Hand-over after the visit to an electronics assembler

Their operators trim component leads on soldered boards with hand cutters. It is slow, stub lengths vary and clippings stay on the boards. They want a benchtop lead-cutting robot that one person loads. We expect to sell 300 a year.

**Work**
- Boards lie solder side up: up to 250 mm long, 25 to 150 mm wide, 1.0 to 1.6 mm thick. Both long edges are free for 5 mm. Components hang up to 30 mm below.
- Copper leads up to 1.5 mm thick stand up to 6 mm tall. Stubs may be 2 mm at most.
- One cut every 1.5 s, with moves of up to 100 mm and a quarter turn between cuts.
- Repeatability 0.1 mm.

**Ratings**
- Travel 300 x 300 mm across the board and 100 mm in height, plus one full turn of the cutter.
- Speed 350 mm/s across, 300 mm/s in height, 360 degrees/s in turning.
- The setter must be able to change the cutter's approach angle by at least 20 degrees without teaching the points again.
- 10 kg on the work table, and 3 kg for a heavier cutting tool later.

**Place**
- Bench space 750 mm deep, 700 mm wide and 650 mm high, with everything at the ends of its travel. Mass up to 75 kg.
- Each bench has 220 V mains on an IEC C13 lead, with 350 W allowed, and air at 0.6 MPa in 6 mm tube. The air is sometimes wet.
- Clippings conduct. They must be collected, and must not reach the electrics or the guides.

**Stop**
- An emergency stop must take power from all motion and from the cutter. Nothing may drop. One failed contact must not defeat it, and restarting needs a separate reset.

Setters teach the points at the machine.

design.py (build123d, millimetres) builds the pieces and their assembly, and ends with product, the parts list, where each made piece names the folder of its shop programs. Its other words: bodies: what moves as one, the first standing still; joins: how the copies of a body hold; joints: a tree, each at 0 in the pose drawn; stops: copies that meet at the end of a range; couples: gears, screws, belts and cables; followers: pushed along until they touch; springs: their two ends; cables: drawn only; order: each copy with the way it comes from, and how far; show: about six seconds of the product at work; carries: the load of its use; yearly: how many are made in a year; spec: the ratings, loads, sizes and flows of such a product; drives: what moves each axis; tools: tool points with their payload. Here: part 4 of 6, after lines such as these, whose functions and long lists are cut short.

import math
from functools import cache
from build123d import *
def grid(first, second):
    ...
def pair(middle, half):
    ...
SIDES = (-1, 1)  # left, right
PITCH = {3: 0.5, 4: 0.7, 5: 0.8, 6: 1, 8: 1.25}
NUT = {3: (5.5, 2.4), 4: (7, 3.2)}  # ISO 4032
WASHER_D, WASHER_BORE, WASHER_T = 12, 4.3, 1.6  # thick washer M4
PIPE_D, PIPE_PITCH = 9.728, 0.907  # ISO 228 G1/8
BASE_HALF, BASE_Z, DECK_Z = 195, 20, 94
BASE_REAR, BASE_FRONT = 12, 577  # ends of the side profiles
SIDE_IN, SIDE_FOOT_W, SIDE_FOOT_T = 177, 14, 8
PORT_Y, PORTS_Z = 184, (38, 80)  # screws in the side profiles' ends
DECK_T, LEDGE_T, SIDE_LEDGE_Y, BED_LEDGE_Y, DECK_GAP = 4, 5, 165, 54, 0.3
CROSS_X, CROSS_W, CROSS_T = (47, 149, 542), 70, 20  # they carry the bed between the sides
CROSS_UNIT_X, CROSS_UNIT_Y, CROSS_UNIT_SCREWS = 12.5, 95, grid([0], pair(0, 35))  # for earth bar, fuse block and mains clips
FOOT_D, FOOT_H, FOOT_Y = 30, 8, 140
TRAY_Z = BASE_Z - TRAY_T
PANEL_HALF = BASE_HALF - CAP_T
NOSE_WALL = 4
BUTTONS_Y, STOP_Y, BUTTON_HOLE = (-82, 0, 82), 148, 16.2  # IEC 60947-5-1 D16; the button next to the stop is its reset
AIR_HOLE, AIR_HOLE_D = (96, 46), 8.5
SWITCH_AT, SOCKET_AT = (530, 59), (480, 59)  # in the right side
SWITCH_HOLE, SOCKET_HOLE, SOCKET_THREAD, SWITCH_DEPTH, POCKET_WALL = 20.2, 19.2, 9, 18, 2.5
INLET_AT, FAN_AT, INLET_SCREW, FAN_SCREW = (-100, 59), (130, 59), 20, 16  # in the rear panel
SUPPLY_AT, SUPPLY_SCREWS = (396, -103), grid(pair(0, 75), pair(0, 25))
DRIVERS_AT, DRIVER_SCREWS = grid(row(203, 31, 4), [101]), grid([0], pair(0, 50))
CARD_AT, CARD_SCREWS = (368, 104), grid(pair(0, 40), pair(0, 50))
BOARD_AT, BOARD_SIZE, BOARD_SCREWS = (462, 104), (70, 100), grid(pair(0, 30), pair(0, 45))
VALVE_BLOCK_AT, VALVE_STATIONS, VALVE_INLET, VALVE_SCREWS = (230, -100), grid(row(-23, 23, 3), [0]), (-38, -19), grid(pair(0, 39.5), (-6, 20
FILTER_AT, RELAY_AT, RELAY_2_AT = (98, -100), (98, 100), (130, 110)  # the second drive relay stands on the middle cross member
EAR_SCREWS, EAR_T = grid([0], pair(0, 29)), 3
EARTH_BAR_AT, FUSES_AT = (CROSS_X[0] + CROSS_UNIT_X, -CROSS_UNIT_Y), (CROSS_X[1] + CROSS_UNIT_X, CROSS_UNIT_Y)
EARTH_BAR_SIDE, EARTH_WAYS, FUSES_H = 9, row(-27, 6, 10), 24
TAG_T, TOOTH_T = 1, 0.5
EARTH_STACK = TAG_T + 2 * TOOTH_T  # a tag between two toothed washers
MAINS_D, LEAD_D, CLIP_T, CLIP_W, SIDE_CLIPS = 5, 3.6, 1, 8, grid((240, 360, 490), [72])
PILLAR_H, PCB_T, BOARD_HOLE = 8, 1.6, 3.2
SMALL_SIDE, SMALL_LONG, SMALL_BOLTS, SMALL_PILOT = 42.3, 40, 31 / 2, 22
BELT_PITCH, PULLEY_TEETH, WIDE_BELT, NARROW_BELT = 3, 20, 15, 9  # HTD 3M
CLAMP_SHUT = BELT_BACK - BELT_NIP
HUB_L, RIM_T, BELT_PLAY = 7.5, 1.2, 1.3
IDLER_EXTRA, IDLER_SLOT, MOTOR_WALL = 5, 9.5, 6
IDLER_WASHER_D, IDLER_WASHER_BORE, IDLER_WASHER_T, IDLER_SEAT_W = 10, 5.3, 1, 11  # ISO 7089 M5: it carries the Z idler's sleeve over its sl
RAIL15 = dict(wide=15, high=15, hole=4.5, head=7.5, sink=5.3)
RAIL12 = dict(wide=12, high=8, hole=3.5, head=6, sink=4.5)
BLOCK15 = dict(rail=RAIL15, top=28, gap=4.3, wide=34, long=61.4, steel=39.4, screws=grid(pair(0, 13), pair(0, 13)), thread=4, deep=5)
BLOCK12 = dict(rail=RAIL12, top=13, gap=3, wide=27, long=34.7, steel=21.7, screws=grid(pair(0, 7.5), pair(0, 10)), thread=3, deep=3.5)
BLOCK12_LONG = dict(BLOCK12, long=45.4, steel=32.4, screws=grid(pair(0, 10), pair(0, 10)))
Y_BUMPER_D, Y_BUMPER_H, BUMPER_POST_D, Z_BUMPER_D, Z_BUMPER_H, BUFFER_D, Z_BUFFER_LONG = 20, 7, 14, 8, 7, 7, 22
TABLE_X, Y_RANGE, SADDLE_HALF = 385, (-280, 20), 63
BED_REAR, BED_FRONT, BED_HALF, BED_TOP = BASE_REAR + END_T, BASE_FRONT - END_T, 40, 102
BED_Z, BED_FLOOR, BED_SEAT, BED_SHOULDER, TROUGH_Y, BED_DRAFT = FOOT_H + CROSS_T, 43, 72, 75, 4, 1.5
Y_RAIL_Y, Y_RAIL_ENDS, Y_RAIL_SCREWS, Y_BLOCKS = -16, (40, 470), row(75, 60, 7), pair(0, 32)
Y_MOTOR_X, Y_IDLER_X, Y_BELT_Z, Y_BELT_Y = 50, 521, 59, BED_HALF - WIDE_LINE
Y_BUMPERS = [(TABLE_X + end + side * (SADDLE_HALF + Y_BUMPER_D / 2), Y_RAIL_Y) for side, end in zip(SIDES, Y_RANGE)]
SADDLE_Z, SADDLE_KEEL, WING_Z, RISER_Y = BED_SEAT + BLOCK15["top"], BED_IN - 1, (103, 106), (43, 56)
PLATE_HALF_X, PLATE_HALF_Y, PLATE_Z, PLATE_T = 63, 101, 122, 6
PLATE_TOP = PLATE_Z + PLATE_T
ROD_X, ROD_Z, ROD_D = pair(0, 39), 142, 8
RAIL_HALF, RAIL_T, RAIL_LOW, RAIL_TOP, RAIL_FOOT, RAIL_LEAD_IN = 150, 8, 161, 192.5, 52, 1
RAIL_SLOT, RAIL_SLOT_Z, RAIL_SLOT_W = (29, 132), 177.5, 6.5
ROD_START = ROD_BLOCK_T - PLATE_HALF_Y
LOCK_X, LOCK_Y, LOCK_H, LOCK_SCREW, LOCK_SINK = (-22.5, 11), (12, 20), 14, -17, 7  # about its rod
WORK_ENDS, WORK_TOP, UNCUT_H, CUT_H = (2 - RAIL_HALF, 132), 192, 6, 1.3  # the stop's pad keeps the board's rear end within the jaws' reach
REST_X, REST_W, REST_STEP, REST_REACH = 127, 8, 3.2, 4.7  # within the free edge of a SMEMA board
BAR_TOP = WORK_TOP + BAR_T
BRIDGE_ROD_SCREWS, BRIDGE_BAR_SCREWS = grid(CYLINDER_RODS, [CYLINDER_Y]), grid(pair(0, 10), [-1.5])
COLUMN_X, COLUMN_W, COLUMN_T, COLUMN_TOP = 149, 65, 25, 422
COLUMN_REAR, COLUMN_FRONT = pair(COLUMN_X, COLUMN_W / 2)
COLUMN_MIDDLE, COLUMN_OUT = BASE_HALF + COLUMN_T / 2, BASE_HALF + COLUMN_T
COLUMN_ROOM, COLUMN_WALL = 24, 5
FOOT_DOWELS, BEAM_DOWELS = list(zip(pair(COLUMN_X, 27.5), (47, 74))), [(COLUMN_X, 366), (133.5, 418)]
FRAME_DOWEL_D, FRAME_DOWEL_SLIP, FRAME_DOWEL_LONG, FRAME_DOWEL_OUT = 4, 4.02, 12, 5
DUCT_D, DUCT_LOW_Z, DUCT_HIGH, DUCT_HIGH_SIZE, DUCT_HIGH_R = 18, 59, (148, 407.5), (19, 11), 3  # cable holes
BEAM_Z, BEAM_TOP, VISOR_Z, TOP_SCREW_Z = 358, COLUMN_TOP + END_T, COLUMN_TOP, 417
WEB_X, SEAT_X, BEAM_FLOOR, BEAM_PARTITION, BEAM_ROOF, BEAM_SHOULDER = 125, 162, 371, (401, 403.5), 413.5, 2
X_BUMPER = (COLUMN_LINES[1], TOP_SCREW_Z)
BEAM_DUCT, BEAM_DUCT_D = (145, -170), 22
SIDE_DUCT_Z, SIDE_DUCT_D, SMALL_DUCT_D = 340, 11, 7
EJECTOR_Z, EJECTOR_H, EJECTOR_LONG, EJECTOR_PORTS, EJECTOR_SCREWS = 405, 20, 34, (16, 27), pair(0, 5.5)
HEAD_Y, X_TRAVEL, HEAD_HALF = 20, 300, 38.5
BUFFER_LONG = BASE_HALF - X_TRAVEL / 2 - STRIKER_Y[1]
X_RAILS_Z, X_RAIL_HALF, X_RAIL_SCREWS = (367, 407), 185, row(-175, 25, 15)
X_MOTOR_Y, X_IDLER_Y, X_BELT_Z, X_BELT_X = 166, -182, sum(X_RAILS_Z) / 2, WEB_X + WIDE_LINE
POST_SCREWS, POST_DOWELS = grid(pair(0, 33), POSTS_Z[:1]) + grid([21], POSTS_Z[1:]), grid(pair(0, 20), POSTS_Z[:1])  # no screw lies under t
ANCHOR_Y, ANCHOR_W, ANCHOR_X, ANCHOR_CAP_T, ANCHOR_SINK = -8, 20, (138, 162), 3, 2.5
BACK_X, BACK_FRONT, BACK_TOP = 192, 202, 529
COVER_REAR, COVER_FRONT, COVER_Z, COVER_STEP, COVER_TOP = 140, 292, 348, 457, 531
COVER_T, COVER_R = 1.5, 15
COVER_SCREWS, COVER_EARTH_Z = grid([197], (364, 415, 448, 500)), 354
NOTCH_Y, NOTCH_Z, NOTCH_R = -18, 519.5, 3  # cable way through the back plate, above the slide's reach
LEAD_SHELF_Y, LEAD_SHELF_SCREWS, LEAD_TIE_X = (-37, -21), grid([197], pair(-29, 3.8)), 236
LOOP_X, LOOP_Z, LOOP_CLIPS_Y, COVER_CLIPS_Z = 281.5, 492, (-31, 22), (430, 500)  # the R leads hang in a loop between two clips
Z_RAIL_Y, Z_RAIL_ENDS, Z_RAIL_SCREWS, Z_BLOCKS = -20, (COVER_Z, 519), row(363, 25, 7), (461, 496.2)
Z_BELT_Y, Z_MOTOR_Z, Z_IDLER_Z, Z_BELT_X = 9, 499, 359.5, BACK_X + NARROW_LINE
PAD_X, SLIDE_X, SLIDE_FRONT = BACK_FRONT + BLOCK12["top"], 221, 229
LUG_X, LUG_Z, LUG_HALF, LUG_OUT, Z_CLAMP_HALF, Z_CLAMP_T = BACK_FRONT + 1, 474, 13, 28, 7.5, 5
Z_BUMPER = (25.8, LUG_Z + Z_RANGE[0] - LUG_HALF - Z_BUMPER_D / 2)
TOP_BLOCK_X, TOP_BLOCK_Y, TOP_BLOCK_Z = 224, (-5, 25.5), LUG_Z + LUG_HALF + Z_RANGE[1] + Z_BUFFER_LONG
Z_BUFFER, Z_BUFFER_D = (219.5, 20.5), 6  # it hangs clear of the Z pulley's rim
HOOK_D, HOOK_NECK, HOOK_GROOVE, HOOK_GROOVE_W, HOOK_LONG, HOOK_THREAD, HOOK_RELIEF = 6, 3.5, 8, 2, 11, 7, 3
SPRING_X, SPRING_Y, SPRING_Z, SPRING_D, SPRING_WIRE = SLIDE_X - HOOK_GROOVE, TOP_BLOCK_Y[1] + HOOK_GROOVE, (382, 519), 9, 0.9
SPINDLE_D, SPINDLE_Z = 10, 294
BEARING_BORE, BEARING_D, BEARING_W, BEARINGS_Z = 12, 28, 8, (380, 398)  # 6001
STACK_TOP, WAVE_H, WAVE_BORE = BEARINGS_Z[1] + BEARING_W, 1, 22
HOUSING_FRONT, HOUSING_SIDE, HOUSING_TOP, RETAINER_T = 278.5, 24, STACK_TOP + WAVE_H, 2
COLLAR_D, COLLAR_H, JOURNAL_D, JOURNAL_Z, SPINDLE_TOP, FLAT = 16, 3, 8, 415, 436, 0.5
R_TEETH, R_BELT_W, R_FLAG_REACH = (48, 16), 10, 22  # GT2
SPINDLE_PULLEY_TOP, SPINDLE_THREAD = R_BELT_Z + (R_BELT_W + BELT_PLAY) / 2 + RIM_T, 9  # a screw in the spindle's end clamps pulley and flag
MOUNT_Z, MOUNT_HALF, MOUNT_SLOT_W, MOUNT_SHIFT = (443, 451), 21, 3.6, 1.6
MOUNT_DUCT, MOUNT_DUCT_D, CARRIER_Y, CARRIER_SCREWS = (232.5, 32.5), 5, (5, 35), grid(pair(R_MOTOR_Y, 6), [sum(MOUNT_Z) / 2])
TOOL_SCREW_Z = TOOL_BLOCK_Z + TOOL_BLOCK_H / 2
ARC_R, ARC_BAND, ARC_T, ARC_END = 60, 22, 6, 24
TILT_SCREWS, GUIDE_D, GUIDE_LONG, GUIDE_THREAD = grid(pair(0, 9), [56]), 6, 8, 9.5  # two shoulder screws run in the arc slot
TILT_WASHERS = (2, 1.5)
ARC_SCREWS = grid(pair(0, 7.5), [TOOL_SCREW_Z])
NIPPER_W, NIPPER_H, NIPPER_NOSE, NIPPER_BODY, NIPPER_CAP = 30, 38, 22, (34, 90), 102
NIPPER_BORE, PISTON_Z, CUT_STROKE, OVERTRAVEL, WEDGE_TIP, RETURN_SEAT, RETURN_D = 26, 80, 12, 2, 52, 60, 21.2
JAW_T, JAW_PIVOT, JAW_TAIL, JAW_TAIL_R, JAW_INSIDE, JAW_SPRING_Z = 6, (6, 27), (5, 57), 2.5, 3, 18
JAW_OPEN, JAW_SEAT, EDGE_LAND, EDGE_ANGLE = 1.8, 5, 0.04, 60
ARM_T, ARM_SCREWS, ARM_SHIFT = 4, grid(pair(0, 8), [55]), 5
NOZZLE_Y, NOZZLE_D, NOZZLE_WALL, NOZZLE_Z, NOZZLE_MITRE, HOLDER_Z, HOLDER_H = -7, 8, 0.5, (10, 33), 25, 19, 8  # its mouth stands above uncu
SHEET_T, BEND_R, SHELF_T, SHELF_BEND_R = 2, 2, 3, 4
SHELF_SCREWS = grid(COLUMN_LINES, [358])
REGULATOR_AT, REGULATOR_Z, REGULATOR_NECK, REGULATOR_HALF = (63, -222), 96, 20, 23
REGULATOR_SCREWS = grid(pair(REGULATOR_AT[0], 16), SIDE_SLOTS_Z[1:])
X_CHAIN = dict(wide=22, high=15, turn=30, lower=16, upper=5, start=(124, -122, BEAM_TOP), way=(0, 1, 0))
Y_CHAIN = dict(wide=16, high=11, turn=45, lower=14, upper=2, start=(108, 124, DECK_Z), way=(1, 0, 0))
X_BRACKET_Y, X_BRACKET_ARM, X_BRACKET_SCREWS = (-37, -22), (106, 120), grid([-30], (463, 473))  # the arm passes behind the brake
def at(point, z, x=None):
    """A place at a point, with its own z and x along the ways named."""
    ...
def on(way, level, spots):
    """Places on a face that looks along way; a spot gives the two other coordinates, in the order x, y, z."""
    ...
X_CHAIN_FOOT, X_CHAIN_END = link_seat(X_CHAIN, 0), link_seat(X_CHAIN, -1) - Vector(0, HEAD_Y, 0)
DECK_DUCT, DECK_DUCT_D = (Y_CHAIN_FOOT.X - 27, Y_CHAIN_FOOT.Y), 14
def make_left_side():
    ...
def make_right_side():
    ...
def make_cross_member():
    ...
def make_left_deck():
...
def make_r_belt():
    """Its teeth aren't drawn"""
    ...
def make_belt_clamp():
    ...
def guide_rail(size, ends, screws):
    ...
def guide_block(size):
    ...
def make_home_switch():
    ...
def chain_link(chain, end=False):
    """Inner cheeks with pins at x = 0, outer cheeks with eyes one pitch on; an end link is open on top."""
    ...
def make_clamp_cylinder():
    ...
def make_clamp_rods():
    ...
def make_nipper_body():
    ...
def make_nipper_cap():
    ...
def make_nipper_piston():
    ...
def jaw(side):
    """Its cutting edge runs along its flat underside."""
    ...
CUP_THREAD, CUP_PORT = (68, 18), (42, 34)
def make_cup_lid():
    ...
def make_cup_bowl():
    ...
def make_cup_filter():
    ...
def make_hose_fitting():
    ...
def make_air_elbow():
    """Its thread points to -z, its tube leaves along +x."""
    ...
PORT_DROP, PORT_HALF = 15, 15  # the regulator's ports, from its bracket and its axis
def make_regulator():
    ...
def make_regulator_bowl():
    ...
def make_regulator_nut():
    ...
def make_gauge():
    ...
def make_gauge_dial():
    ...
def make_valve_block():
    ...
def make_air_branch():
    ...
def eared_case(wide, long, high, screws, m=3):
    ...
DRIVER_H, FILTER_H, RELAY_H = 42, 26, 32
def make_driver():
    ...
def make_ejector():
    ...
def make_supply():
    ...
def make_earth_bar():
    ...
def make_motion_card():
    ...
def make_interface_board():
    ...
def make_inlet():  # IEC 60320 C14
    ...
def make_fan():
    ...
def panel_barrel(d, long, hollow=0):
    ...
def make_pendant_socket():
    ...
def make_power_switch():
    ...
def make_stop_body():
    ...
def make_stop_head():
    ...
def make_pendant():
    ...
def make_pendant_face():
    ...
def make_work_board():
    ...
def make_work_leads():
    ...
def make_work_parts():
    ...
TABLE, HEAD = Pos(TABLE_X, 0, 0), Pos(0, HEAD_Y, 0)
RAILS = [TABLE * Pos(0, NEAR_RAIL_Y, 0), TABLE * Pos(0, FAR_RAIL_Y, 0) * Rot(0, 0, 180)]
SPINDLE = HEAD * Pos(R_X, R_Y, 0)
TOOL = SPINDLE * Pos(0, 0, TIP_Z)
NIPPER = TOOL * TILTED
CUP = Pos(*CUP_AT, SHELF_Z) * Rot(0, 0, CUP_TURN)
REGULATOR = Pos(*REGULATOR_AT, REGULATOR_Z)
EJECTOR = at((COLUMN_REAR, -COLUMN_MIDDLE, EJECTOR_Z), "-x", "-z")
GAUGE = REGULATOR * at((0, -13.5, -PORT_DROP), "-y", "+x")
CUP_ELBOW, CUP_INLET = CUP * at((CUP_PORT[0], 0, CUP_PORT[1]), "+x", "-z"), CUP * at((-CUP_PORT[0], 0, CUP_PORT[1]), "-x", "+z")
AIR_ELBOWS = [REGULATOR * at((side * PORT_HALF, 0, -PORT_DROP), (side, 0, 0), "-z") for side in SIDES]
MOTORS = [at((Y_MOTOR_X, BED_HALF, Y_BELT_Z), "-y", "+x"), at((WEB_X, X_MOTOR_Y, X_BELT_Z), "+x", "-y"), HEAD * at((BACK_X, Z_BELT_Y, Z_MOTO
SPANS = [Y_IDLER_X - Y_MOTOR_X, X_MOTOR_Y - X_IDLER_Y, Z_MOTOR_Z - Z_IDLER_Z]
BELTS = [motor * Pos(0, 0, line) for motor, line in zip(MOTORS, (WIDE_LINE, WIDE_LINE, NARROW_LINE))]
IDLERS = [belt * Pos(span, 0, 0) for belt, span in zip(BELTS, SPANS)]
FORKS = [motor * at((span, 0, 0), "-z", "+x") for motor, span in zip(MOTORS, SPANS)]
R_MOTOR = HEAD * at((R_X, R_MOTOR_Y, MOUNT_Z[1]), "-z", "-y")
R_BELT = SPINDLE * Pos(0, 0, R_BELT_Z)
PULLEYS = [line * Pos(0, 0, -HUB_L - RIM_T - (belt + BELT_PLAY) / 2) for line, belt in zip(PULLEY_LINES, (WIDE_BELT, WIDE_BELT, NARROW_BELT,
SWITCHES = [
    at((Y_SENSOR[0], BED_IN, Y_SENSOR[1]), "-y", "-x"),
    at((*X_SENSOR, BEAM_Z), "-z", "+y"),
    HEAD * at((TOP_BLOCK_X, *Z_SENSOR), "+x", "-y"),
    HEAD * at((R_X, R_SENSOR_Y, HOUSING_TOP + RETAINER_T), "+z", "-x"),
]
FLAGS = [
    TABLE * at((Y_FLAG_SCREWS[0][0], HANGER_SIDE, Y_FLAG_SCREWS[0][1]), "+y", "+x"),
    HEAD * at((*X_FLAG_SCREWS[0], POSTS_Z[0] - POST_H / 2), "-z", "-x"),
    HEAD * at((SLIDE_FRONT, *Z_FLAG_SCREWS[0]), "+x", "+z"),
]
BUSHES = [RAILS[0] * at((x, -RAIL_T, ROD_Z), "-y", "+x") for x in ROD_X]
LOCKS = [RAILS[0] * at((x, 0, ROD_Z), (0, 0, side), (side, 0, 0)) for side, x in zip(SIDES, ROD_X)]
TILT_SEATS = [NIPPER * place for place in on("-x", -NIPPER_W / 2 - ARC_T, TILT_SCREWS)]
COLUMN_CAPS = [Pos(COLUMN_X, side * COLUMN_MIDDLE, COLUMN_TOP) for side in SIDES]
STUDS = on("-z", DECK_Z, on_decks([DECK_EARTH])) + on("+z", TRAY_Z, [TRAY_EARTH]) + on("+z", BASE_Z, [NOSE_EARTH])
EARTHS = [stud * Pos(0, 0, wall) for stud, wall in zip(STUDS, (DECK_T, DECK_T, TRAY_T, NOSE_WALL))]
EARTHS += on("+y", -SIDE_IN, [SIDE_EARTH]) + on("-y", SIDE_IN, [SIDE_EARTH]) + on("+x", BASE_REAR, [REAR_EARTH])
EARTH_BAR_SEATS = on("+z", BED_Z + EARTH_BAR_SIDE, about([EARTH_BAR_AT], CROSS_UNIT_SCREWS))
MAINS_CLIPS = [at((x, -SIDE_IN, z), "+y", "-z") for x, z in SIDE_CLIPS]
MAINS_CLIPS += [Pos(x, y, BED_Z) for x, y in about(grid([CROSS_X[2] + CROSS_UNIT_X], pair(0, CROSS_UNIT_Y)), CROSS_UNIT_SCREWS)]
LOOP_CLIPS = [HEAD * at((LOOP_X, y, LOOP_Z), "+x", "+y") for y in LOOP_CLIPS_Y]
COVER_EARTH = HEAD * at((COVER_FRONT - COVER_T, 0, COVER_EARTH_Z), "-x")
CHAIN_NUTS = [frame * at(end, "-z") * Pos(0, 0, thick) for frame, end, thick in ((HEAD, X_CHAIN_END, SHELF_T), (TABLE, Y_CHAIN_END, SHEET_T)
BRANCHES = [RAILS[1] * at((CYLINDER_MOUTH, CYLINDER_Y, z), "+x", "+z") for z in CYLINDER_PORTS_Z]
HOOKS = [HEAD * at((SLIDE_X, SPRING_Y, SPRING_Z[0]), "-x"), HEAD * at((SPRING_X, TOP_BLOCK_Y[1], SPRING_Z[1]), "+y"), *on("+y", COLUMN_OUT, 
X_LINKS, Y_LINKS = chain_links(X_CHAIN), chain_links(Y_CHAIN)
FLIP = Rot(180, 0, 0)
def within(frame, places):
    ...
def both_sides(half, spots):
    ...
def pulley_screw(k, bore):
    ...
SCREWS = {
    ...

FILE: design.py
    "lead shelf": ("Countersunk", 3, 10, within(HEAD, on("+z", NOTCH_Z + SHELF_T, LEAD_SHELF_SCREWS))),
    "r pulley": ("Set", 4, 4, pulley_screw(3, 5)),
    "spindle pulley": ("Set", 4, 4, pulley_screw(4, JOURNAL_D)),
    "spindle end": ("Button", 4, 10, [SPINDLE * Pos(0, 0, SPINDLE_PULLEY_TOP + WASHER_T)]),
    "head bracket": ("Button", 3, 10, within(HEAD, on("-x", BACK_X - SHELF_T, X_BRACKET_SCREWS))),
    "head chain foot": ("Button", 3, 5, [at(X_CHAIN_FOOT, "+z") * Pos(0, 0, 1.2)]),
    "head chain end": ("Button", 3, 8, [HEAD * at(X_CHAIN_END, "+z") * Pos(0, 0, 1.2)]),
    "head cover": ("Button", 3, 6, within(HEAD, both_sides(HEAD_HALF + COVER_T, COVER_SCREWS))),
    "cover earth": ("Button", 3, 8, within(HEAD, on("+x", COVER_FRONT, [(0, COVER_EARTH_Z)]))),
    "tool block": ("Set", 5, 6, [TOOL * at((SPINDLE_D / 2 - FLAT + 6, 0, TOOL_SCREW_Z), "+x"), TOOL * at((0, -SHANK_FIT / 2 - 6, TOOL_SCREW_Z), "-y")]),
    "arc plate": ("Countersunk", 4, 12, within(TOOL, on("-x", -NIPPER_W / 2 - ARC_T, ARC_SCREWS))),
    "nozzle arm": ("Button", 3, 10, within(NIPPER, on("+x", NIPPER_W / 2 + ARM_T, ARM_SCREWS + [ARM_EYE]))),
    "nozzle": ("Set", 3, 4, [TOOL * at((-NOZZLE_D, NOZZLE_Y, HOLDER_Z), "-x")]),
    "ejector": ("Cap", 3, 30, within(EJECTOR, on("+z", EJECTOR_LONG - 9, grid(EJECTOR_SCREWS, [0])))),
    "shelf": ("Button", 4, 10, on("-y", -COLUMN_OUT - SHELF_T, SHELF_SCREWS)),
    "regulator": ("Button", 4, 16, on("-y", -BASE_HALF - SHEET_T, REGULATOR_SCREWS)),
}
STANDARDS = {"Cap": "ISO4762", "Button": "ISO7380", "Countersunk": "ISO10642", "Set": "ISO4026"}


def screws(*size):
    """Every screw of one kind, thread and length, in its place."""
    return [place * make_screw(*size) for *kind, places in SCREWS.values() if tuple(kind) == size for place in places]


def screws_of(*jobs):
    """The names of the copies that do these jobs."""
    names, count = [], {}
    for job, (kind, m, long, places) in SCREWS.items():
        name = f"{kind} screw M{m}x{long}"
        first = count.get(name, 0)
        count[name] = first + len(places)
        names += [f"{name}-{k + 1}" for k in range(first, count[name]) if job in jobs]
    return names


def copies(piece, places):
    return [place * piece for place in places]


if __name__ == "__main__":
    assembly = Compound(children=[
        make_left_side(),  # Left side-1
        make_right_side(),  # Right side-1
        *copies(make_cross_member(), [Pos(x, 0, FOOT_H) for x in CROSS_X]),  # Cross member
        Pos(0, 0, DECK_Z - DECK_T) * make_left_deck(),  # Left deck-1
        Pos(0, 0, DECK_Z - DECK_T) * make_right_deck(),  # Right deck-1
        *copies(pin(4, 10), STUDS),  # Earth stud
        *copies(nut(4, *NUT[4]), [seat * Pos(0, 0, EARTH_STACK) for seat in EARTHS[: len(STUDS)]]),  # Nut M4
        Pos(*DECK_DUCT, DECK_Z) * grommet(DECK_DUCT_D, DECK_T),  # Deck bushing-1
        at((AIR_HOLE[0], -BASE_HALF, AIR_HOLE[1]), "-y") * grommet(AIR_HOLE_D, BASE_HALF - SIDE_IN),  # Air bushing-1
        *copies(grommet(DUCT_D, BASE_HALF - SIDE_IN + COLUMN_WALL), both_sides(-SIDE_IN, [(COLUMN_X, DUCT_LOW_Z)])),  # Column bushing
        *copies(grommet(SIDE_DUCT_D, (COLUMN_W - COLUMN_ROOM) / 2), on("-x", COLUMN_REAR, grid(pair(0, COLUMN_MIDDLE), [SIDE_DUCT_Z]))),  # Outlet bushing
        Pos(*BEAM_DUCT, BEAM_TOP) * grommet(BEAM_DUCT_D, BEAM_TOP - BEAM_ROOF),  # Beam bushing-1
        at((DUCT_HIGH[0], -BASE_HALF - COLUMN_WALL, DUCT_HIGH[1]), "-y", "+x") * make_slot_grommet(),  # Duct bushing-1
        Pos(0, 0, TRAY_Z) * make_tray(),  # Tray-1
        *copies(make_foot(), on("+z", 0, FEET)),  # Foot
        make_front_panel(),  # Front panel-1
        make_rear_panel(),  # Rear panel-1
        *copies(make_corner_block(), [Pos(BASE_FRONT, side * PORT_Y, 0) for side in SIDES]),  # Corner block
        *copies(make_front_cap(), [at((0, y, 0), "-y", "+x") for y in (-PANEL_HALF, BASE_HALF)]),  # Front cap
        *copies(make_rear_cap(), [at((0, y, 0), "-y", "+x") for y in (-PANEL_HALF, BASE_HALF)]),  # Rear cap
        *copies(panel_barrel(16, 26), [on_slope(y) for y in BUTTONS_Y]),  # Push button
        *copies(nut(16, 18, 3), [on_slope(y) * Pos(0, 0, -NOSE_WALL - 3) for y in BUTTONS_Y]),  # Button nut
        on_slope(STOP_Y) * make_stop_body(),  # Stop switch-1
        on_slope(STOP_Y) * make_stop_head(),  # Stop mushroom-1
        on_slope(STOP_Y) * Pos(0, 0, -NOSE_WALL - 4) * sleeve(20, 16, 4),  # Stop nut-1
        at((SWITCH_AT[0], BASE_HALF, SWITCH_AT[1]), "+y", "+z") * make_power_switch(),  # Power switch-1
        at((SOCKET_AT[0], BASE_HALF, SOCKET_AT[1]), "+y") * make_pendant_socket(),  # Pendant socket-1
        at((SOCKET_AT[0], BASE_HALF - 4, SOCKET_AT[1]), "+y") * pin(14.6, 26),  # Pendant plug-1
        at((SOCKET_AT[0], BASE_HALF - POCKET_WALL, SOCKET_AT[1]), "-y") * nut(19, 22, 3),  # Panel nut-1
        at((0, *INLET_AT), "-x", "-y") * make_inlet(),  # Mains inlet-1
        at((BASE_REAR, *FAN_AT), "+x", "+y") * make_fan(),  # Fan-1
        Pos(*SUPPLY_AT, BASE_Z) * make_supply(),  # Power supply-1
        Pos(*FILTER_AT, BASE_Z) * eared_case(28, 48, FILTER_H, EAR_SCREWS),  # Mains filter-1

        *copies(eared_case(28, 40, RELAY_H, EAR_SCREWS), [Pos(*RELAY_AT, BASE_Z), Pos(*RELAY_2_AT, BED_Z)]),  # Drive relay
        *copies(make_driver(), [Pos(x, y, BASE_Z) for x, y in DRIVERS_AT]),  # Stepper driver
        *copies(make_pillar(), on("+z", BASE_Z, PILLARS)),  # Board pillar
        Pos(*CARD_AT, BASE_Z + PILLAR_H) * make_motion_card(),  # Motion card-1
        Pos(*BOARD_AT, BASE_Z + PILLAR_H) * make_interface_board(),  # Interface board-1
        Pos(*FUSES_AT, BED_Z) * eared_case(26, 56, FUSES_H, CROSS_UNIT_SCREWS, 4),  # Fuse block-1
        Pos(*EARTH_BAR_AT, BED_Z) * make_earth_bar(),  # Earth bar-1
        *copies(sleeve(9, 4.3, TAG_T), [seat * Pos(0, 0, TOOTH_T) for seat in EARTHS]),  # Earth tag
        *copies(sleeve(8, 4.3, TOOTH_T), [seat * Pos(0, 0, z) for seat in EARTHS for z in (0, TOOTH_T + TAG_T)] + EARTH_BAR_SEATS),  # Toothed washer M4
        *copies(sleeve(6, 3.2, TOOTH_T), [COVER_EARTH * Pos(0, 0, z) for z in (0, TOOTH_T + TAG_T)]),  # Toothed washer M3
        *copies(cable_clip(MAINS_D, 4), MAINS_CLIPS),  # Mains clip
        COVER_EARTH * Pos(0, 0, TOOTH_T) * sleeve(7, 3.2, TAG_T),  # Cover earth tag-1
        Pos(*VALVE_BLOCK_AT, BASE_Z) * make_valve_block(),  # Valve block-1
        EJECTOR * make_ejector(),  # Ejector-1
        make_y_bed(),  # Y bed-1
        Pos(0, Y_RAIL_Y, BED_SEAT) * guide_rail(RAIL15, Y_RAIL_ENDS, Y_RAIL_SCREWS),  # Y rail-1
        *copies(guide_block(BLOCK15), [TABLE * Pos(x, Y_RAIL_Y, BED_SEAT) for x in Y_BLOCKS]),  # Y block
        make_cover_strip(),  # Cover strip-1
        *copies(make_strip_end(), [at((x, 0, 0), "+x", "+y") for x in (BASE_REAR, BED_FRONT)]),  # Strip end
        TABLE * make_saddle(),  # Saddle-1
        TABLE * make_belt_hanger(),  # Belt hanger-1
        TABLE * make_belt_clamp(),  # Y belt clamp-1
        *copies(make_big_motor(), MOTORS[:2]),  # Axis motor
        *copies(motor_shaft(8, 21), MOTORS[:2]),  # Axis motor shaft
        MOTORS[2] * make_brake_motor(),  # Brake motor-1
        MOTORS[2] * motor_shaft(8, 21),  # Brake motor shaft-1
        *copies(pulley(PULLEY_TEETH, BELT_PITCH, WIDE_BELT, 8), PULLEYS[:2]),  # Wide pulley
        PULLEYS[2] * pulley(PULLEY_TEETH, BELT_PITCH, NARROW_BELT, 8),  # Narrow pulley-1
        *copies(idler_wheel(WIDE_BELT), IDLERS[:2]),  # Wide idler
        *copies(idler_core(WIDE_BELT), IDLERS[:2]),  # Wide idler bearings
        IDLERS[2] * idler_wheel(NARROW_BELT),  # Narrow idler-1
        IDLERS[2] * idler_core(NARROW_BELT),  # Narrow idler bearings-1
        *copies(make_idler_spacer(), [motor * Pos(span, 0, MOTOR_WALL) for motor, span in zip(MOTORS[:2], SPANS)]),  # Idler spacer
        HEAD * at((BACK_FRONT - IDLER_WASHER_T, Z_BELT_Y, Z_IDLER_Z), "+x") * sleeve(IDLER_WASHER_D, IDLER_WASHER_BORE, IDLER_WASHER_T),  # Idler washer-1
        *copies(make_idler_nut(), FORKS),  # Idler nut
        *copies(make_tension_fork(), FORKS),  # Tension fork
        BELTS[0] * linear_belt(SPANS[0], WIDE_BELT, TABLE_X - Y_MOTOR_X + BELT_PITCH / 2),  # Y belt-1
        BELTS[1] * linear_belt(SPANS[1], WIDE_BELT, X_MOTOR_Y - HEAD_Y - ANCHOR_Y + BELT_PITCH / 2),  # X belt-1
        BELTS[2] * linear_belt(SPANS[2], NARROW_BELT, Z_MOTOR_Z - LUG_Z),  # Z belt-1
        *copies(sleeve(BUMPER_POST_D, 6.2, SADDLE_Z - BED_SEAT), on("+z", BED_SEAT, Y_BUMPERS)),  # Bumper post
        *copies(sleeve(Y_BUMPER_D, 6.2, Y_BUMPER_H), on("+z", SADDLE_Z, Y_BUMPERS)),  # Y bumper
        HEAD * at((BACK_FRONT, *Z_BUMPER), "+x") * sleeve(Z_BUMPER_D, 4, Z_BUMPER_H),  # Z bumper-1
        *copies(make_home_switch(), SWITCHES),  # Home switch
        *copies(make_home_flag(), FLAGS),  # Home flag
        TABLE * Pos(0, 0, PLATE_Z) * make_fixture_plate(),  # Fixture plate-1
        *copies(make_rod_block(), [TABLE * Pos(x, y, PLATE_TOP) for x, y in ROD_BLOCKS]),  # Rod block
        *copies(make_width_rod(), within(TABLE, on("+y", ROD_START, grid(ROD_X, [ROD_Z])))),  # Width rod
        RAILS[0] * make_sliding_rail(),  # Sliding rail-1
        RAILS[1] * make_fixed_rail(),  # Fixed rail-1
        RAILS[0] * make_board_stop(),  # Board stop-1
        *copies(make_rod_bush(), BUSHES),  # Rod bush
        *copies(make_width_lock(), LOCKS),  # Width lock
        *copies(make_screw("Set", 4, 8), [lock * at((ROD_FIT / 2 + 8, sum(LOCK_Y) / 2, 0), "+x") for lock in LOCKS]),  # Lock screw
        *copies(make_board_ledge(), RAILS),  # Board ledge
        *copies(make_board_rest(), [rail * Pos(-side * REST_X, 0, 0) for rail, side in zip(RAILS, SIDES)]),  # Board rest
        *copies(sleeve(WASHER_D, WASHER_BORE, WASHER_T), [rail * at((-side * REST_X, -RAIL_T, RAIL_SLOT_Z), "-y") for rail, side in zip(RAILS, SIDES)] + [SPINDLE * Pos(0, 0, SPINDLE_PULLEY_TOP)]),  # Washer M4
        *copies(make_clamp_cylinder(), RAILS),  # Clamp cylinder
        *copies(make_air_branch(), BRANCHES),  # Air branch
        *copies(make_clamp_rods(), RAILS),  # Clamp piston
        *copies(make_clamp_bar(), [rail * Pos(0, 0, WORK_TOP) for rail in RAILS]),  # Clamp bar
        *copies(make_clamp_bridge(), [rail * Pos(0, 0, BAR_TOP) for rail in RAILS]),  # Clamp bridge
        TABLE * make_table_chain_bracket(),  # Table chain bracket-1
        *copies(chain_link(Y_CHAIN), Y_LINKS[1 : Y_CHAIN["lower"]] + Y_LINKS[-Y_CHAIN["upper"] : -1]),  # Table chain link
        *copies(chain_link(Y_CHAIN, end=True), [Y_LINKS[0], Y_LINKS[-1] * FLIP]),  # Table chain end
        TABLE * make_work_board(),  # Work board-1
        TABLE * make_work_leads(),  # Work leads-1
        TABLE * make_work_parts(),  # Work components-1
        make_left_column(),  # Left column-1
        make_right_column(),  # Right column-1
        *copies(make_column_cap(), COLUMN_CAPS),  # Column cap
        make_beam(),  # Beam-1
        make_beam_cover(),  # Beam cover-1
        *copies(guide_rail(RAIL12, pair(0, X_RAIL_HALF), X_RAIL_SCREWS), [at((SEAT_X, 0, z), "+x", "+y") for z in X_RAILS_Z]),  # X rail
        *copies(guide_block(BLOCK12_LONG), [at((SEAT_X, HEAD_Y, z), "+x", "+y") for z in X_RAILS_Z]),  # X block
        *copies(buffer(BUFFER_D, BUFFER_LONG, 4), both_sides(-BASE_HALF, [X_BUMPER])),  # Buffer
        HEAD * at((*Z_BUFFER, TOP_BLOCK_Z), "-z") * buffer(Z_BUFFER_D, Z_BUFFER_LONG, 3),  # Z buffer-1
        *copies(pin(FRAME_DOWEL_D, FRAME_DOWEL_LONG), both_sides(BASE_HALF + FRAME_DOWEL_OUT - FRAME_DOWEL_LONG, FOOT_DOWELS + BEAM_DOWELS)),  # Frame dowel
        HEAD * make_x_carriage(),  # X carriage-1
        HEAD * make_belt_anchor(),  # Belt anchor-1
        HEAD * Pos(0, 0, X_BELT_Z + CLAMP_SHUT) * make_anchor_cap(),  # Anchor cap-1
        *copies(pin(3, 16), within(HEAD, on("+x", BACK_X - 10, POST_DOWELS))),  # Dowel
        HEAD * make_back_plate(),  # Back plate-1
        HEAD * at((BACK_FRONT, Z_RAIL_Y, 0), "+x", "+z") * guide_rail(RAIL12, Z_RAIL_ENDS, Z_RAIL_SCREWS),  # Z rail-1
        *copies(guide_block(BLOCK12), [HEAD * at((BACK_FRONT, Z_RAIL_Y, z), "+x", "+z") for z in Z_BLOCKS]),  # Z block
        HEAD * make_top_block(),  # Top block-1
        HEAD * make_z_slide(),  # Z slide-1
        HEAD * make_z_lug(),  # Z lug-1
        HEAD * make_z_clamp(),  # Z belt clamp-1
        *copies(make_hook_post(), HOOKS),  # Hook post
        HEAD * Pos(SPRING_X, SPRING_Y, SPRING_Z[0]) * make_balance_spring(),  # Balance spring-1
        HEAD * make_r_housing(),  # R housing-1
        HEAD * Pos(0, 0, HOUSING_TOP) * make_bearing_retainer(),  # Bearing retainer-1
        *copies(sleeve(BEARING_D, 17.6, BEARING_W), [SPINDLE * Pos(0, 0, z) for z in BEARINGS_Z]),  # Bearing outer ring
        *copies(sleeve(17.1, BEARING_BORE, BEARING_W), [SPINDLE * Pos(0, 0, z) for z in BEARINGS_Z]),  # Bearing inner ring
        SPINDLE * Pos(0, 0, BEARINGS_Z[0] + BEARING_W) * make_inner_spacer(),  # Inner spacer-1
        SPINDLE * Pos(0, 0, STACK_TOP) * sleeve(BEARING_D - 0.5, WAVE_BORE, WAVE_H),  # Wave spring-1
        SPINDLE * make_spindle(),  # Spindle-1
        SPINDLE * Pos(0, 0, STACK_TOP) * make_lock_nut(),  # Lock nut-1
        SPINDLE * Pos(0, 0, JOURNAL_Z) * make_r_flag(),  # R flag-1
        PULLEYS[4] * pulley(R_TEETH[0], 2, R_BELT_W, JOURNAL_D),  # Spindle pulley-1
        PULLEYS[3] * pulley(R_TEETH[1], 2, R_BELT_W, 5),  # R pulley-1
        R_BELT * Rot(0, 0, 90) * make_r_belt(),  # R belt-1
        HEAD * make_r_motor_mount(),  # R motor mount-1
        HEAD * Pos(*MOUNT_DUCT, MOUNT_Z[1]) * grommet(MOUNT_DUCT_D, MOUNT_Z[1] - MOUNT_Z[0], 0.7),  # Mount bushing-1
        R_MOTOR * make_small_motor(),  # R motor-1
        R_MOTOR * motor_shaft(5, 24),  # R motor shaft-1
        HEAD * make_lead_shelf(),  # Lead shelf-1
        HEAD * make_lead_carrier(),  # Lead carrier-1
        HEAD * make_cable_tie(),  # Cable tie-1
        *copies(cable_clip(LEAD_D, 3), LOOP_CLIPS),  # Lead clip
        *copies(make_wall_clip(), [HEAD * at((COVER_FRONT - COVER_T, 0, z), "-x", "+y") for z in COVER_CLIPS_Z]),  # Wall clip
        HEAD * make_head_cover(),  # Head cover-1
        HEAD * Pos(0, 0, COVER_TOP - COVER_T) * make_head_cover_top(),  # Head cover top-1
        HEAD * make_head_chain_bracket(),  # Head chain bracket-1
        *copies(chain_link(X_CHAIN), X_LINKS[1 : X_CHAIN["lower"]] + X_LINKS[-X_CHAIN["upper"] : -1]),  # Head chain link
        *copies(chain_link(X_CHAIN, end=True), [X_LINKS[0], X_LINKS[-1] * FLIP]),  # Head chain end
        TOOL * make_tool_block(),  # Tool block-1
        TOOL * at((-NIPPER_W / 2 - ARC_T, 0, 0), "+x", "+y") * make_arc_plate(),  # Arc plate-1
        *copies(sleeve(15, 6.4, TILT_WASHERS[0]), TILT_SEATS),  # Tilt washer
        *copies(sleeve(14, 6.4, TILT_WASHERS[1]), [seat * Pos(0, 0, TILT_WASHERS[0]) for seat in TILT_SEATS]),  # Spring washer
        *copies(make_shoulder_screw(), [seat * Pos(0, 0, sum(TILT_WASHERS)) for seat in TILT_SEATS]),  # Tilt screw
        NIPPER * make_nipper_body(),  # Nipper body-1
        NIPPER * make_nipper_cap(),  # Nipper cap-1
        NIPPER * make_nipper_piston(),  # Nipper piston-1
        NIPPER * jaw(1),  # Front jaw-1
        NIPPER * jaw(-1),  # Rear jaw-1
        NIPPER * at((-JAW_SEAT, 0, JAW_SPRING_Z), "+x") * sleeve(4, 3, 2 * JAW_SEAT),  # Jaw spring-1
        NIPPER * Pos(0, 0, RETURN_SEAT) * sleeve(RETURN_D, RETURN_D - 2.4, PISTON_Z - RETURN_SEAT),  # Return spring-1
        NIPPER * at((NIPPER_W / 2, 0, 0), "+x", "+y") * make_nozzle_arm(),  # Nozzle arm-1
        TOOL * Pos(0, NOZZLE_Y, HOLDER_Z) * make_nozzle_holder(),  # Nozzle holder-1
        TOOL * Pos(0, NOZZLE_Y, 0) * make_nozzle(),  # Nozzle-1
        make_pendant(),  # Pendant-1
        make_pendant_face(),  # Pendant face-1
        make_cup_shelf(),  # Cup shelf-1
        CUP * make_cup_lid(),  # Cup lid-1
        CUP * make_cup_bowl(),  # Cup bowl-1
        CUP * make_cup_filter(),  # Cup filter-1
        *copies(make_air_elbow(), [CUP_ELBOW, *AIR_ELBOWS]),  # Air elbow
        CUP_INLET * make_hose_fitting(),  # Hose fitting-1
        make_regulator_bracket(),  # Regulator bracket-1
        REGULATOR * make_regulator(),  # Regulator-1
        REGULATOR * make_regulator_bowl(),  # Regulator bowl-1
        REGULATOR * Pos(0, 0, SHEET_T) * make_regulator_nut(),  # Regulator nut-1
        GAUGE * make_gauge(),  # Gauge-1
        GAUGE * Pos(0, 0, 20) * make_gauge_dial(),  # Gauge dial-1
        *copies(nut(3, *NUT[3]), [COVER_EARTH * Pos(0, 0, EARTH_STACK), *CHAIN_NUTS]),  # Nut M3
        *screws("Button", 3, 5),  # Button screw M3x5
        *screws("Button", 3, 6),  # Button screw M3x6
        *screws("Button", 3, 8),  # Button screw M3x8
        *screws("Button", 3, 10),  # Button screw M3x10
        *screws("Button", 4, 6),  # Button screw M4x6
        *screws("Button", 4, 8),  # Button screw M4x8
        *screws("Button", 4, 10),  # Button screw M4x10
        *screws("Button", 4, 14),  # Button screw M4x14
        *screws("Button", 4, 16),  # Button screw M4x16
        *screws("Button", 5, 30),  # Button screw M5x30
        *screws("Button", 5, 40),  # Button screw M5x40
        *screws("Button", 6, 45),  # Button screw M6x45
        *screws("Cap", 3, 8),  # Cap screw M3x8
        *screws("Cap", 3, 12),  # Cap screw M3x12
        *screws("Cap", 3, 16),  # Cap screw M3x16
        *screws("Cap", 3, 20),  # Cap screw M3x20
        *screws("Cap", 3, 30),  # Cap screw M3x30
        *screws("Cap", 4, 12),  # Cap screw M4x12
        *screws("Cap", 4, 16),  # Cap screw M4x16
        *screws("Cap", 4, 20),  # Cap screw M4x20
        *screws("Cap", 4, 30),  # Cap screw M4x30
        *screws("Cap", 5, 30),  # Cap screw M5x30
        *screws("Countersunk", 3, 8),  # Countersunk screw M3x8
        *screws("Countersunk", 3, 10),  # Countersunk screw M3x10
        *screws("Countersunk", 3, 12),  # Countersunk screw M3x12
        *screws("Countersunk", 3, 16),  # Countersunk screw M3x16
        *screws("Countersunk", 4, 10),  # Countersunk screw M4x10
        *screws("Countersunk", 4, 12),  # Countersunk screw M4x12
        *screws("Countersunk", 4, 16),  # Countersunk screw M4x16
        *screws("Countersunk", 5, 30),  # Countersunk screw M5x30
        *screws("Set", 3, 4),  # Set screw M3x4
        *screws("Set", 3, 16),  # Set screw M3x16
        *screws("Set", 4, 4),  # Set screw M4x4
        *screws("Set", 5, 6),  # Set screw M5x6
    ])


# The product


def made(folder, material, finish, **more):
    return {"folder": folder, "material": material, "finish": finish, **more}


def bought(name, material, finish, grams, **more):
    return {"bought": name, "material": material, "finish": finish, "grams": grams, **more}


def threads(places, d, long, pitch=None, male=False):
    """Threads that run from these places against their z."""
    return [{"male": male, "d": d, "pitch": pitch or PITCH[d], "from": list(place.position), "to": list((place * Pos(0, 0, -long)).position)} for place in places]


def thread(z, d, long, pitch=None, male=False):
    return threads([Pos(0, 0, z)], d, long, pitch, male)


def guide(name, size, rail_grams, block_grams):
    block_threads = threads(on("+z", size["top"], size["screws"]), size["thread"], size["deep"])
    return bought(name, "bearing steel", "ground steel", rail_grams), bought(name, "bearing steel", "ground steel", block_grams, threads=block_threads)


def pulley_entry(name, bore, grams):
    return bought(f"toothed pulley with one set screw, {name}, bore {bore}", "aluminium 6061", "aluminium", grams, threads=threads(on("+x", bore / 2 + 4, [(0, HUB_L / 2)]), 4, 4))


PROFILE, PLATE, STAINLESS, SHEET, MILD = "aluminium 6063-T6", "aluminium 6061-T6", "stainless steel 304", "steel DC01", "mild steel S235"
ANODISED, DECK_PAINT, COVER_PAINT = "anodised aluminium", "#c9c9cc paint", "#c2bfb0 paint"
AXIS_MOTOR = "NEMA stepper motor 23, 56 x 56, D shaft 8, 1.2 N m, 2.8 A, with socket"
BRAKE_MOTOR = AXIS_MOTOR + " and power-off brake 24 V 5 W, 0.6 N m"  # it holds 63 N at the belt; slide and payload weigh 45
SPINDLE_MOTOR = "NEMA stepper motor 17, 42 x 40, D shaft 5, 0.42 N m, 1.7 A, with socket"
AIR_NIPPER = "air nipper, cylinder 26 x 14, 0.7 MPa, with exchangeable carbide-edged jaws, their undersides flat and their edges at 40 degrees to the body, and return spring 1.2 x 21, free length 32, 1.06 N/mm"
TWIN_CYLINDER = "twin-rod air cylinder 8 x 12, double-acting, with push-in fittings"  # 10 of lift, and 2 to spare for thin boards
SCRAP_CUP = "vacuum filter cup 80 x 120 with cartridge, G1/8"
AIR_SET = "filter regulator G1/8, 0.05 to 0.85 MPa, with gauge"
STOP_BUTTON = "emergency stop button 16 mm, one-piece body, 30 mm head, twist release, 2 NC, 3 A"
TEACH_PENDANT = "teach pendant 5 V with screen and keypad"
WORKPIECE = "soldered circuit board 280 x 124, the work"
Y_GUIDE = guide("profile rail 15, 430 long, with two standard carriages, 11.4 kN", BLOCK15, 620, 180)
X_GUIDE = guide("profile rail miniature 12, 370 long, with a long carriage, 3.72 kN", BLOCK12_LONG, 240, 54)
Z_GUIDE = guide("profile rail miniature 12, 171 long, with two standard carriages, 2.84 kN", BLOCK12, 111, 34)

PIECES = {
    "Left side": made("left_side", PROFILE, ANODISED),
    "Right side": made("right_side", PROFILE, ANODISED),
    "Cross member": made("cross_member", MILD, "zinc steel"),
    "Left deck": made("left_deck", MILD, DECK_PAINT),
    "Right deck": made("right_deck", MILD, DECK_PAINT),
    "Tray": made("tray", MILD, "zinc steel"),
    "Front panel": made("front_panel", PROFILE, ANODISED),
    "Rear panel": made("rear_panel", PROFILE, ANODISED),
    "Corner block": made("corner_block", MILD, "zinc steel"),
    "Front cap": made("front_cap", STAINLESS, "stainless steel"),
    "Rear cap": made("rear_cap", STAINLESS, "stainless steel"),
    "Interface board": made("interface_board", "FR4", "green plastic"),
    "Y bed": made("y_bed", "cast iron", DECK_PAINT),
    "Cover strip": made("cover_strip", PROFILE, ANODISED),
    "Strip end": made("strip_end", STAINLESS, "stainless steel"),
    "Saddle": made("saddle", MILD, "zinc steel"),
    "Belt hanger": made("belt_hanger", PLATE, ANODISED),
    "Idler spacer": made("idler_spacer", "stainless steel 303", "stainless steel"),
    "Idler nut": made("idler_nut", MILD, "zinc steel"),
    "Tension fork": made("tension_fork", PLATE, ANODISED),
    "Home flag": made("home_flag", STAINLESS, "stainless steel"),
    "Fixture plate": made("fixture_plate", PLATE, ANODISED),
    "Rod block": made("rod_block", PLATE, ANODISED),
    "Width rod": made("width_rod", "hardened shaft steel", "chrome"),
    "Sliding rail": made("sliding_rail", PLATE, ANODISED),
    "Fixed rail": made("fixed_rail", PLATE, ANODISED),
    "Width lock": made("width_lock", PLATE, ANODISED, threads=threads(on("+x", LOCK_X[1], [(sum(LOCK_Y) / 2, 0)]), 4, LOCK_X[1] - ROD_D / 2)),
    "Board ledge": made("board_ledge", PLATE, ANODISED),
    "Board rest": made("board_rest", PLATE, ANODISED),
    "Board stop": made("board_stop", PLATE, ANODISED),
    "Clamp bar": made("clamp_bar", PLATE, ANODISED),
    "Clamp bridge": made("clamp_bridge", PLATE, ANODISED),
    "Table chain bracket": made("table_chain_bracket", STAINLESS, "stainless steel"),
    "Left column": made("left_column", PROFILE, ANODISED),
    "Right column": made("right_column", PROFILE, ANODISED, threads=threads(HOOKS[2:], 4, 10)),
    "Column cap": made("column_cap", STAINLESS, "stainless steel"),
    "Beam": made("beam", PROFILE, ANODISED),
    "Beam cover": made("beam_cover", PROFILE, ANODISED),
    "X carriage": made("x_carriage", PLATE, ANODISED),
    "Belt anchor": made("belt_anchor", PLATE, ANODISED),
    "Anchor cap": made("anchor_cap", MILD, "zinc steel"),
    "Back plate": made("back_plate", PLATE, ANODISED),
    "Top block": made("top_block", PLATE, ANODISED, threads=threads([HEAD.inverse() * HOOKS[1]], 4, 9)),
    "Z slide": made("z_slide", PLATE, ANODISED, threads=threads([HEAD.inverse() * HOOKS[0]], 4, SLIDE_FRONT - SLIDE_X)),
    "Z lug": made("z_lug", PLATE, ANODISED),
    "Z belt clamp": made("z_clamp", PLATE, ANODISED),
    "Hook post": made("hook_post", "steel C45", "nickel", threads=thread(-HOOK_GROOVE_W, 4, HOOK_THREAD - HOOK_GROOVE_W, male=True)),
    "R housing": made("r_housing", PLATE, ANODISED),
    "Bearing retainer": made("bearing_retainer", STAINLESS, "stainless steel"),
    "Inner spacer": made("inner_spacer", "stainless steel 303", "stainless steel"),
    "Spindle": made("spindle", "steel C45", "nickel"),
    "R flag": made("r_flag", STAINLESS, "stainless steel"),
    "R motor mount": made("r_motor_mount", PLATE, ANODISED),
    "Lead shelf": made("lead_shelf", STAINLESS, "stainless steel"),
    "Lead carrier": made("lead_carrier", STAINLESS, "stainless steel"),
    "Head cover": made("head_cover", SHEET, COVER_PAINT),
    "Head cover top": made("head_cover_top", SHEET, COVER_PAINT),
    "Head chain bracket": made("head_chain_bracket", STAINLESS, "stainless steel"),
    "Tool block": made("tool_block", PLATE, ANODISED),
    "Arc plate": made("arc_plate", PLATE, ANODISED),
    "Nozzle arm": made("nozzle_arm", PLATE, ANODISED),
    "Nozzle holder": made("nozzle_holder", PLATE, ANODISED),
    "Nozzle": made("nozzle", STAINLESS, "stainless steel"),
    "Cup shelf": made("cup_shelf", STAINLESS, "stainless steel"),
    "Regulator bracket": made("regulator_bracket", STAINLESS, "stainless steel"),
    "Axis motor": bought(AXIS_MOTOR, "laminated steel", "black paint", 690),
    "Axis motor shaft": bought(AXIS_MOTOR, "stainless steel 303", "ground steel", 12),
    "Brake motor": bought(BRAKE_MOTOR, "laminated steel", "black paint", 840),
    "Brake motor shaft": bought(BRAKE_MOTOR, "stainless steel 303", "ground steel", 12),
    "R motor": bought(SPINDLE_MOTOR, "laminated steel", "black paint", 275, threads=threads(on("+z", 0, grid(pair(0, SMALL_BOLTS), pair(0, SMALL_BOLTS))), 3, 5)),
    "R motor shaft": bought(SPINDLE_MOTOR, "stainless steel 303", "ground steel", 5),
    "Y rail": Y_GUIDE[0], "Y block": Y_GUIDE[1],
    "X rail": X_GUIDE[0], "X block": X_GUIDE[1],
    "Z rail": Z_GUIDE[0], "Z block": Z_GUIDE[1],
    "Wide pulley": pulley_entry("HTD 3M, 20 teeth, 15 mm belt", 8, 15),
    "Narrow pulley": pulley_entry("HTD 3M, 20 teeth, 9 mm belt", 8, 12),
    "R pulley": pulley_entry("GT2, 16 teeth, 10 mm belt", 5, 4),
    "Spindle pulley": pulley_entry("GT2, 48 teeth, 10 mm belt", JOURNAL_D, 21),
    "Wide idler": bought("idler pulley HTD 3M, 20 teeth, 15 mm belt, on two ball bearings 685", "aluminium 6061", "aluminium", 9),
    "Wide idler bearings": bought("idler pulley HTD 3M, 20 teeth, 15 mm belt, on two ball bearings 685", "bearing steel", "ground steel", 7),
    "Narrow idler": bought("idler pulley HTD 3M, 20 teeth, 9 mm belt, on two ball bearings 685", "aluminium 6061", "aluminium", 6),
    "Narrow idler bearings": bought("idler pulley HTD 3M, 20 teeth, 9 mm belt, on two ball bearings 685", "bearing steel", "ground steel", 6),
    "Y belt": bought("timing belt HTD 3M, 15 wide, endless, 1002 long", "rubber", "black rubber", 37, flexible=True),
    "X belt": bought("timing belt HTD 3M, 15 wide, endless, 756 long", "rubber", "black rubber", 28, flexible=True),
    "Z belt": bought("timing belt HTD 3M, 9 wide, endless, 339 long", "rubber", "black rubber", 8, flexible=True),
    "R belt": bought("timing belt GT2, 10 wide, endless, 122 long", "rubber", "black rubber", 1, flexible=True),

    "Y belt clamp": bought("toothed clamp plate HTD 3M, 15 mm belt", "aluminium 6061", "aluminium", 11),
    "Y bumper": bought("polyurethane bumper sleeve 20 x 7 on a steel core", "TPU", "#c9a43a plastic", 5),
    "Bumper post": bought("spacer sleeve 6.2 x 14 x 28", "steel", "zinc steel", 27),
    "Z bumper": bought("polyurethane bumper sleeve 8 x 7 on a steel core, M4", "TPU", "#c9a43a plastic", 1, threads=thread(Z_BUMPER_H, 4, Z_BUMPER_H)),
    "Buffer": bought("stop pin 7 x 15 with polyurethane tip, M4", "steel", "black plastic", 3, threads=thread(10, 4, 10)),
    "Z buffer": bought("stop pin 6 x 22 with polyurethane tip, M3", "steel", "black plastic", 4, threads=thread(10, 3, 10)),
    "Rod bush": bought("linear ball bearing LMK8UU, 8 x 15 x 24, square flange", "bearing steel", "ground steel", 37),
    "Lock screw": bought("set screw M4 x 8 with brass tip", "steel", "blackened steel", 0.6, threads=thread(0, 4, 8, male=True)),
    "Tilt screw": bought("shoulder screw 6 x 8, M5, 12.9", "steel", "blackened steel", 5.5, threads=thread(-GUIDE_LONG, 5, GUIDE_THREAD, male=True)),
    "Home switch": bought("slotted optical switch 24 V NPN, 5 mm slot", "PBT-GF30", "black plastic", 3),
    "Balance spring": bought("extension spring 0.9 x 9, free length 90, 0.15 N/mm, initial tension 4 N", "spring steel", "zinc steel", 11),
    "Bearing outer ring": {"bought": "BEARING 6001"},
    "Bearing inner ring": {"bought": "BEARING 6001"},
    # It takes up the rings' tolerances and preloads both bearings; its waves aren't drawn
    "Wave spring": bought("wave spring washer 22 x 27.5 x 0.4 for bearing 6001, free height 3, 100 N at height 1", "spring steel", "blackened steel", 0.7),
    "Lock nut": bought("bearing lock nut GUK M12x1 with nylon insert", "steel", "zinc steel", 10, threads=thread(7.6, 12, 7.6, 1)),
    "Head chain link": bought("drag chain 12 x 17, pitch 18, R34, with end links", "PA6", "black plastic", 2),
    "Head chain end": bought("drag chain 12 x 17, pitch 18, R34, with end links", "PA6", "black plastic", 2),
    "Table chain link": bought("drag chain 8 x 11, pitch 18, R22, with end links", "PA6", "black plastic", 1.2),
    "Table chain end": bought("drag chain 8 x 11, pitch 18, R22, with end links", "PA6", "black plastic", 1),
    "Clamp cylinder": bought(TWIN_CYLINDER, "aluminium 6061", ANODISED, 58),
    "Clamp piston": bought(TWIN_CYLINDER, "stainless steel 303", "ground steel", 24, threads=threads(on("+z", BAR_TOP, BRIDGE_ROD_SCREWS), 3, 6)),
    "Nipper body": bought(AIR_NIPPER, "aluminium 6061", "#9a4530 paint", 150, threads=threads(on("-x", -NIPPER_W / 2, TILT_SCREWS), 5, 9) + threads(on("+x", NIPPER_W / 2, ARM_SCREWS), 3, 8)),
    "Nipper cap": bought(AIR_NIPPER, "aluminium 6061", "black paint", 32),
    "Nipper piston": bought(AIR_NIPPER, "hardened steel", "ground steel", 35),
    "Front jaw": bought(AIR_NIPPER, "hardened tool steel", "blackened steel", 15),
    "Rear jaw": bought(AIR_NIPPER, "hardened tool steel", "blackened steel", 15),
    "Jaw spring": bought(AIR_NIPPER, "spring steel", "zinc steel", 0.2),  # 0.5 x 4, free length 14, 1.5 N/mm
    "Return spring": bought(AIR_NIPPER, "spring steel", "zinc steel", 2.5),
    "Cup lid": bought(SCRAP_CUP, "PP", "white plastic", 105, threads=threads(on("+x", CUP_PORT[0], [(0, CUP_PORT[1])]) + on("-x", -CUP_PORT[0], [(0, CUP_PORT[1])]), PIPE_D, 8, PIPE_PITCH)),
    "Cup bowl": bought(SCRAP_CUP, "SAN", "clear", 65),
    "Cup filter": bought(SCRAP_CUP, "PP", "#ddd2ac plastic", 25),
    "Hose fitting": bought("straight hose connector G1/8", "PP", "white plastic", 2, threads=thread(0, PIPE_D, 6, PIPE_PITCH, male=True)),
    "Air elbow": bought("push-in elbow G1/8", "PBT-GF30", "black plastic", 8, threads=thread(0, PIPE_D, 6, PIPE_PITCH, male=True)),
    "Regulator": bought(AIR_SET, "zinc", "black paint", 140, threads=thread(8, REGULATOR_NECK, 8, 1.5, male=True) + threads(on("+x", PORT_HALF, [(0, -PORT_DROP)]) + on("-x", -PORT_HALF, [(0, -PORT_DROP)]), PIPE_D, 8, PIPE_PITCH)),
    "Regulator bowl": bought(AIR_SET, "PC", "clear", 6),
    "Gauge": bought(AIR_SET, "ABS", "black plastic", 22),
    "Gauge dial": bought(AIR_SET, "aluminium", "white paint", 1),
    "Regulator nut": bought("panel ring nut M20x1.5", "PA6", "#b03038 plastic", 2, threads=thread(5, REGULATOR_NECK, 5, 1.5)),
    "Valve block": bought("solenoid valve block, two 3/2 and one 5/3 with exhaust centre on one inlet, 24 V 2.5 W a coil, 0.8 MPa, with push-in fittings and one plug", "aluminium", "light grey paint", 400),
    "Air branch": bought("plug-in Y connector for 4 mm tube", "PBT-GF30", "black plastic", 3),
    "Ejector": bought("vacuum ejector, nozzle 1.5, with muffler", "aluminium", "black paint", 60),
    "Power supply": bought("enclosed power supply 24 V 350 W, 14.6 A, 215 x 115 x 30", "aluminium", "aluminium", 760, threads=threads(on("-z", 0, SUPPLY_SCREWS), 4, 4.5)),
    "Mains filter": bought("mains filter 250 V 10 A, insulated terminals", "steel", "zinc steel", 70),
    "Drive relay": bought("power relay, coil 24 V 1.9 W, 2 NO contacts 25 A and an NC mirror contact", "PBT-GF30 V0", "black plastic", 90),
    "Fuse block": bought("blade fuse block 32 V, five ways: one of 3 A, four of 5 A", "PA6 V0", "black plastic", 55),
    "Earth bar": bought("earth bar 9 x 9, ten ways with locked clamping screws", "brass", "brass", 48),
    "Stepper driver": bought("stepper driver 24 V 3.5 A, step and direction, with plug-in terminals", "aluminium", "black paint", 170),
    "Motion card": bought("four-axis motion controller card 24 V 5 W, 1000 programs", "FR4", "green plastic", 120),
    "Mains inlet": bought("IEC appliance inlet C14 with fuse T6.3A, 250 V 10 A, screwed", "PA6 V0", "black plastic", 20),
    "Power switch": bought("round rocker switch 20 mm, two poles, 250 V 10 A, snap-in for panels to 3 mm", "PA6 V0", "black plastic", 7),
    "Pendant socket": bought("circular connector 19 mm, 8 pins, keyed", "brass", "nickel", 16, threads=thread(0, 19, SOCKET_THREAD, 1, male=True)),
    "Pendant plug": bought("circular connector 19 mm, 8 pins, keyed", "PA6", "black plastic", 12),
    "Panel nut": bought("panel nut M19x1", "brass", "nickel", 3, threads=thread(3, 19, 3, 1)),
    "Fan": bought("axial fan 40 x 40 x 10, 24 V 1.2 W, 11 m3/h", "PBT-GF30", "black plastic", 14),
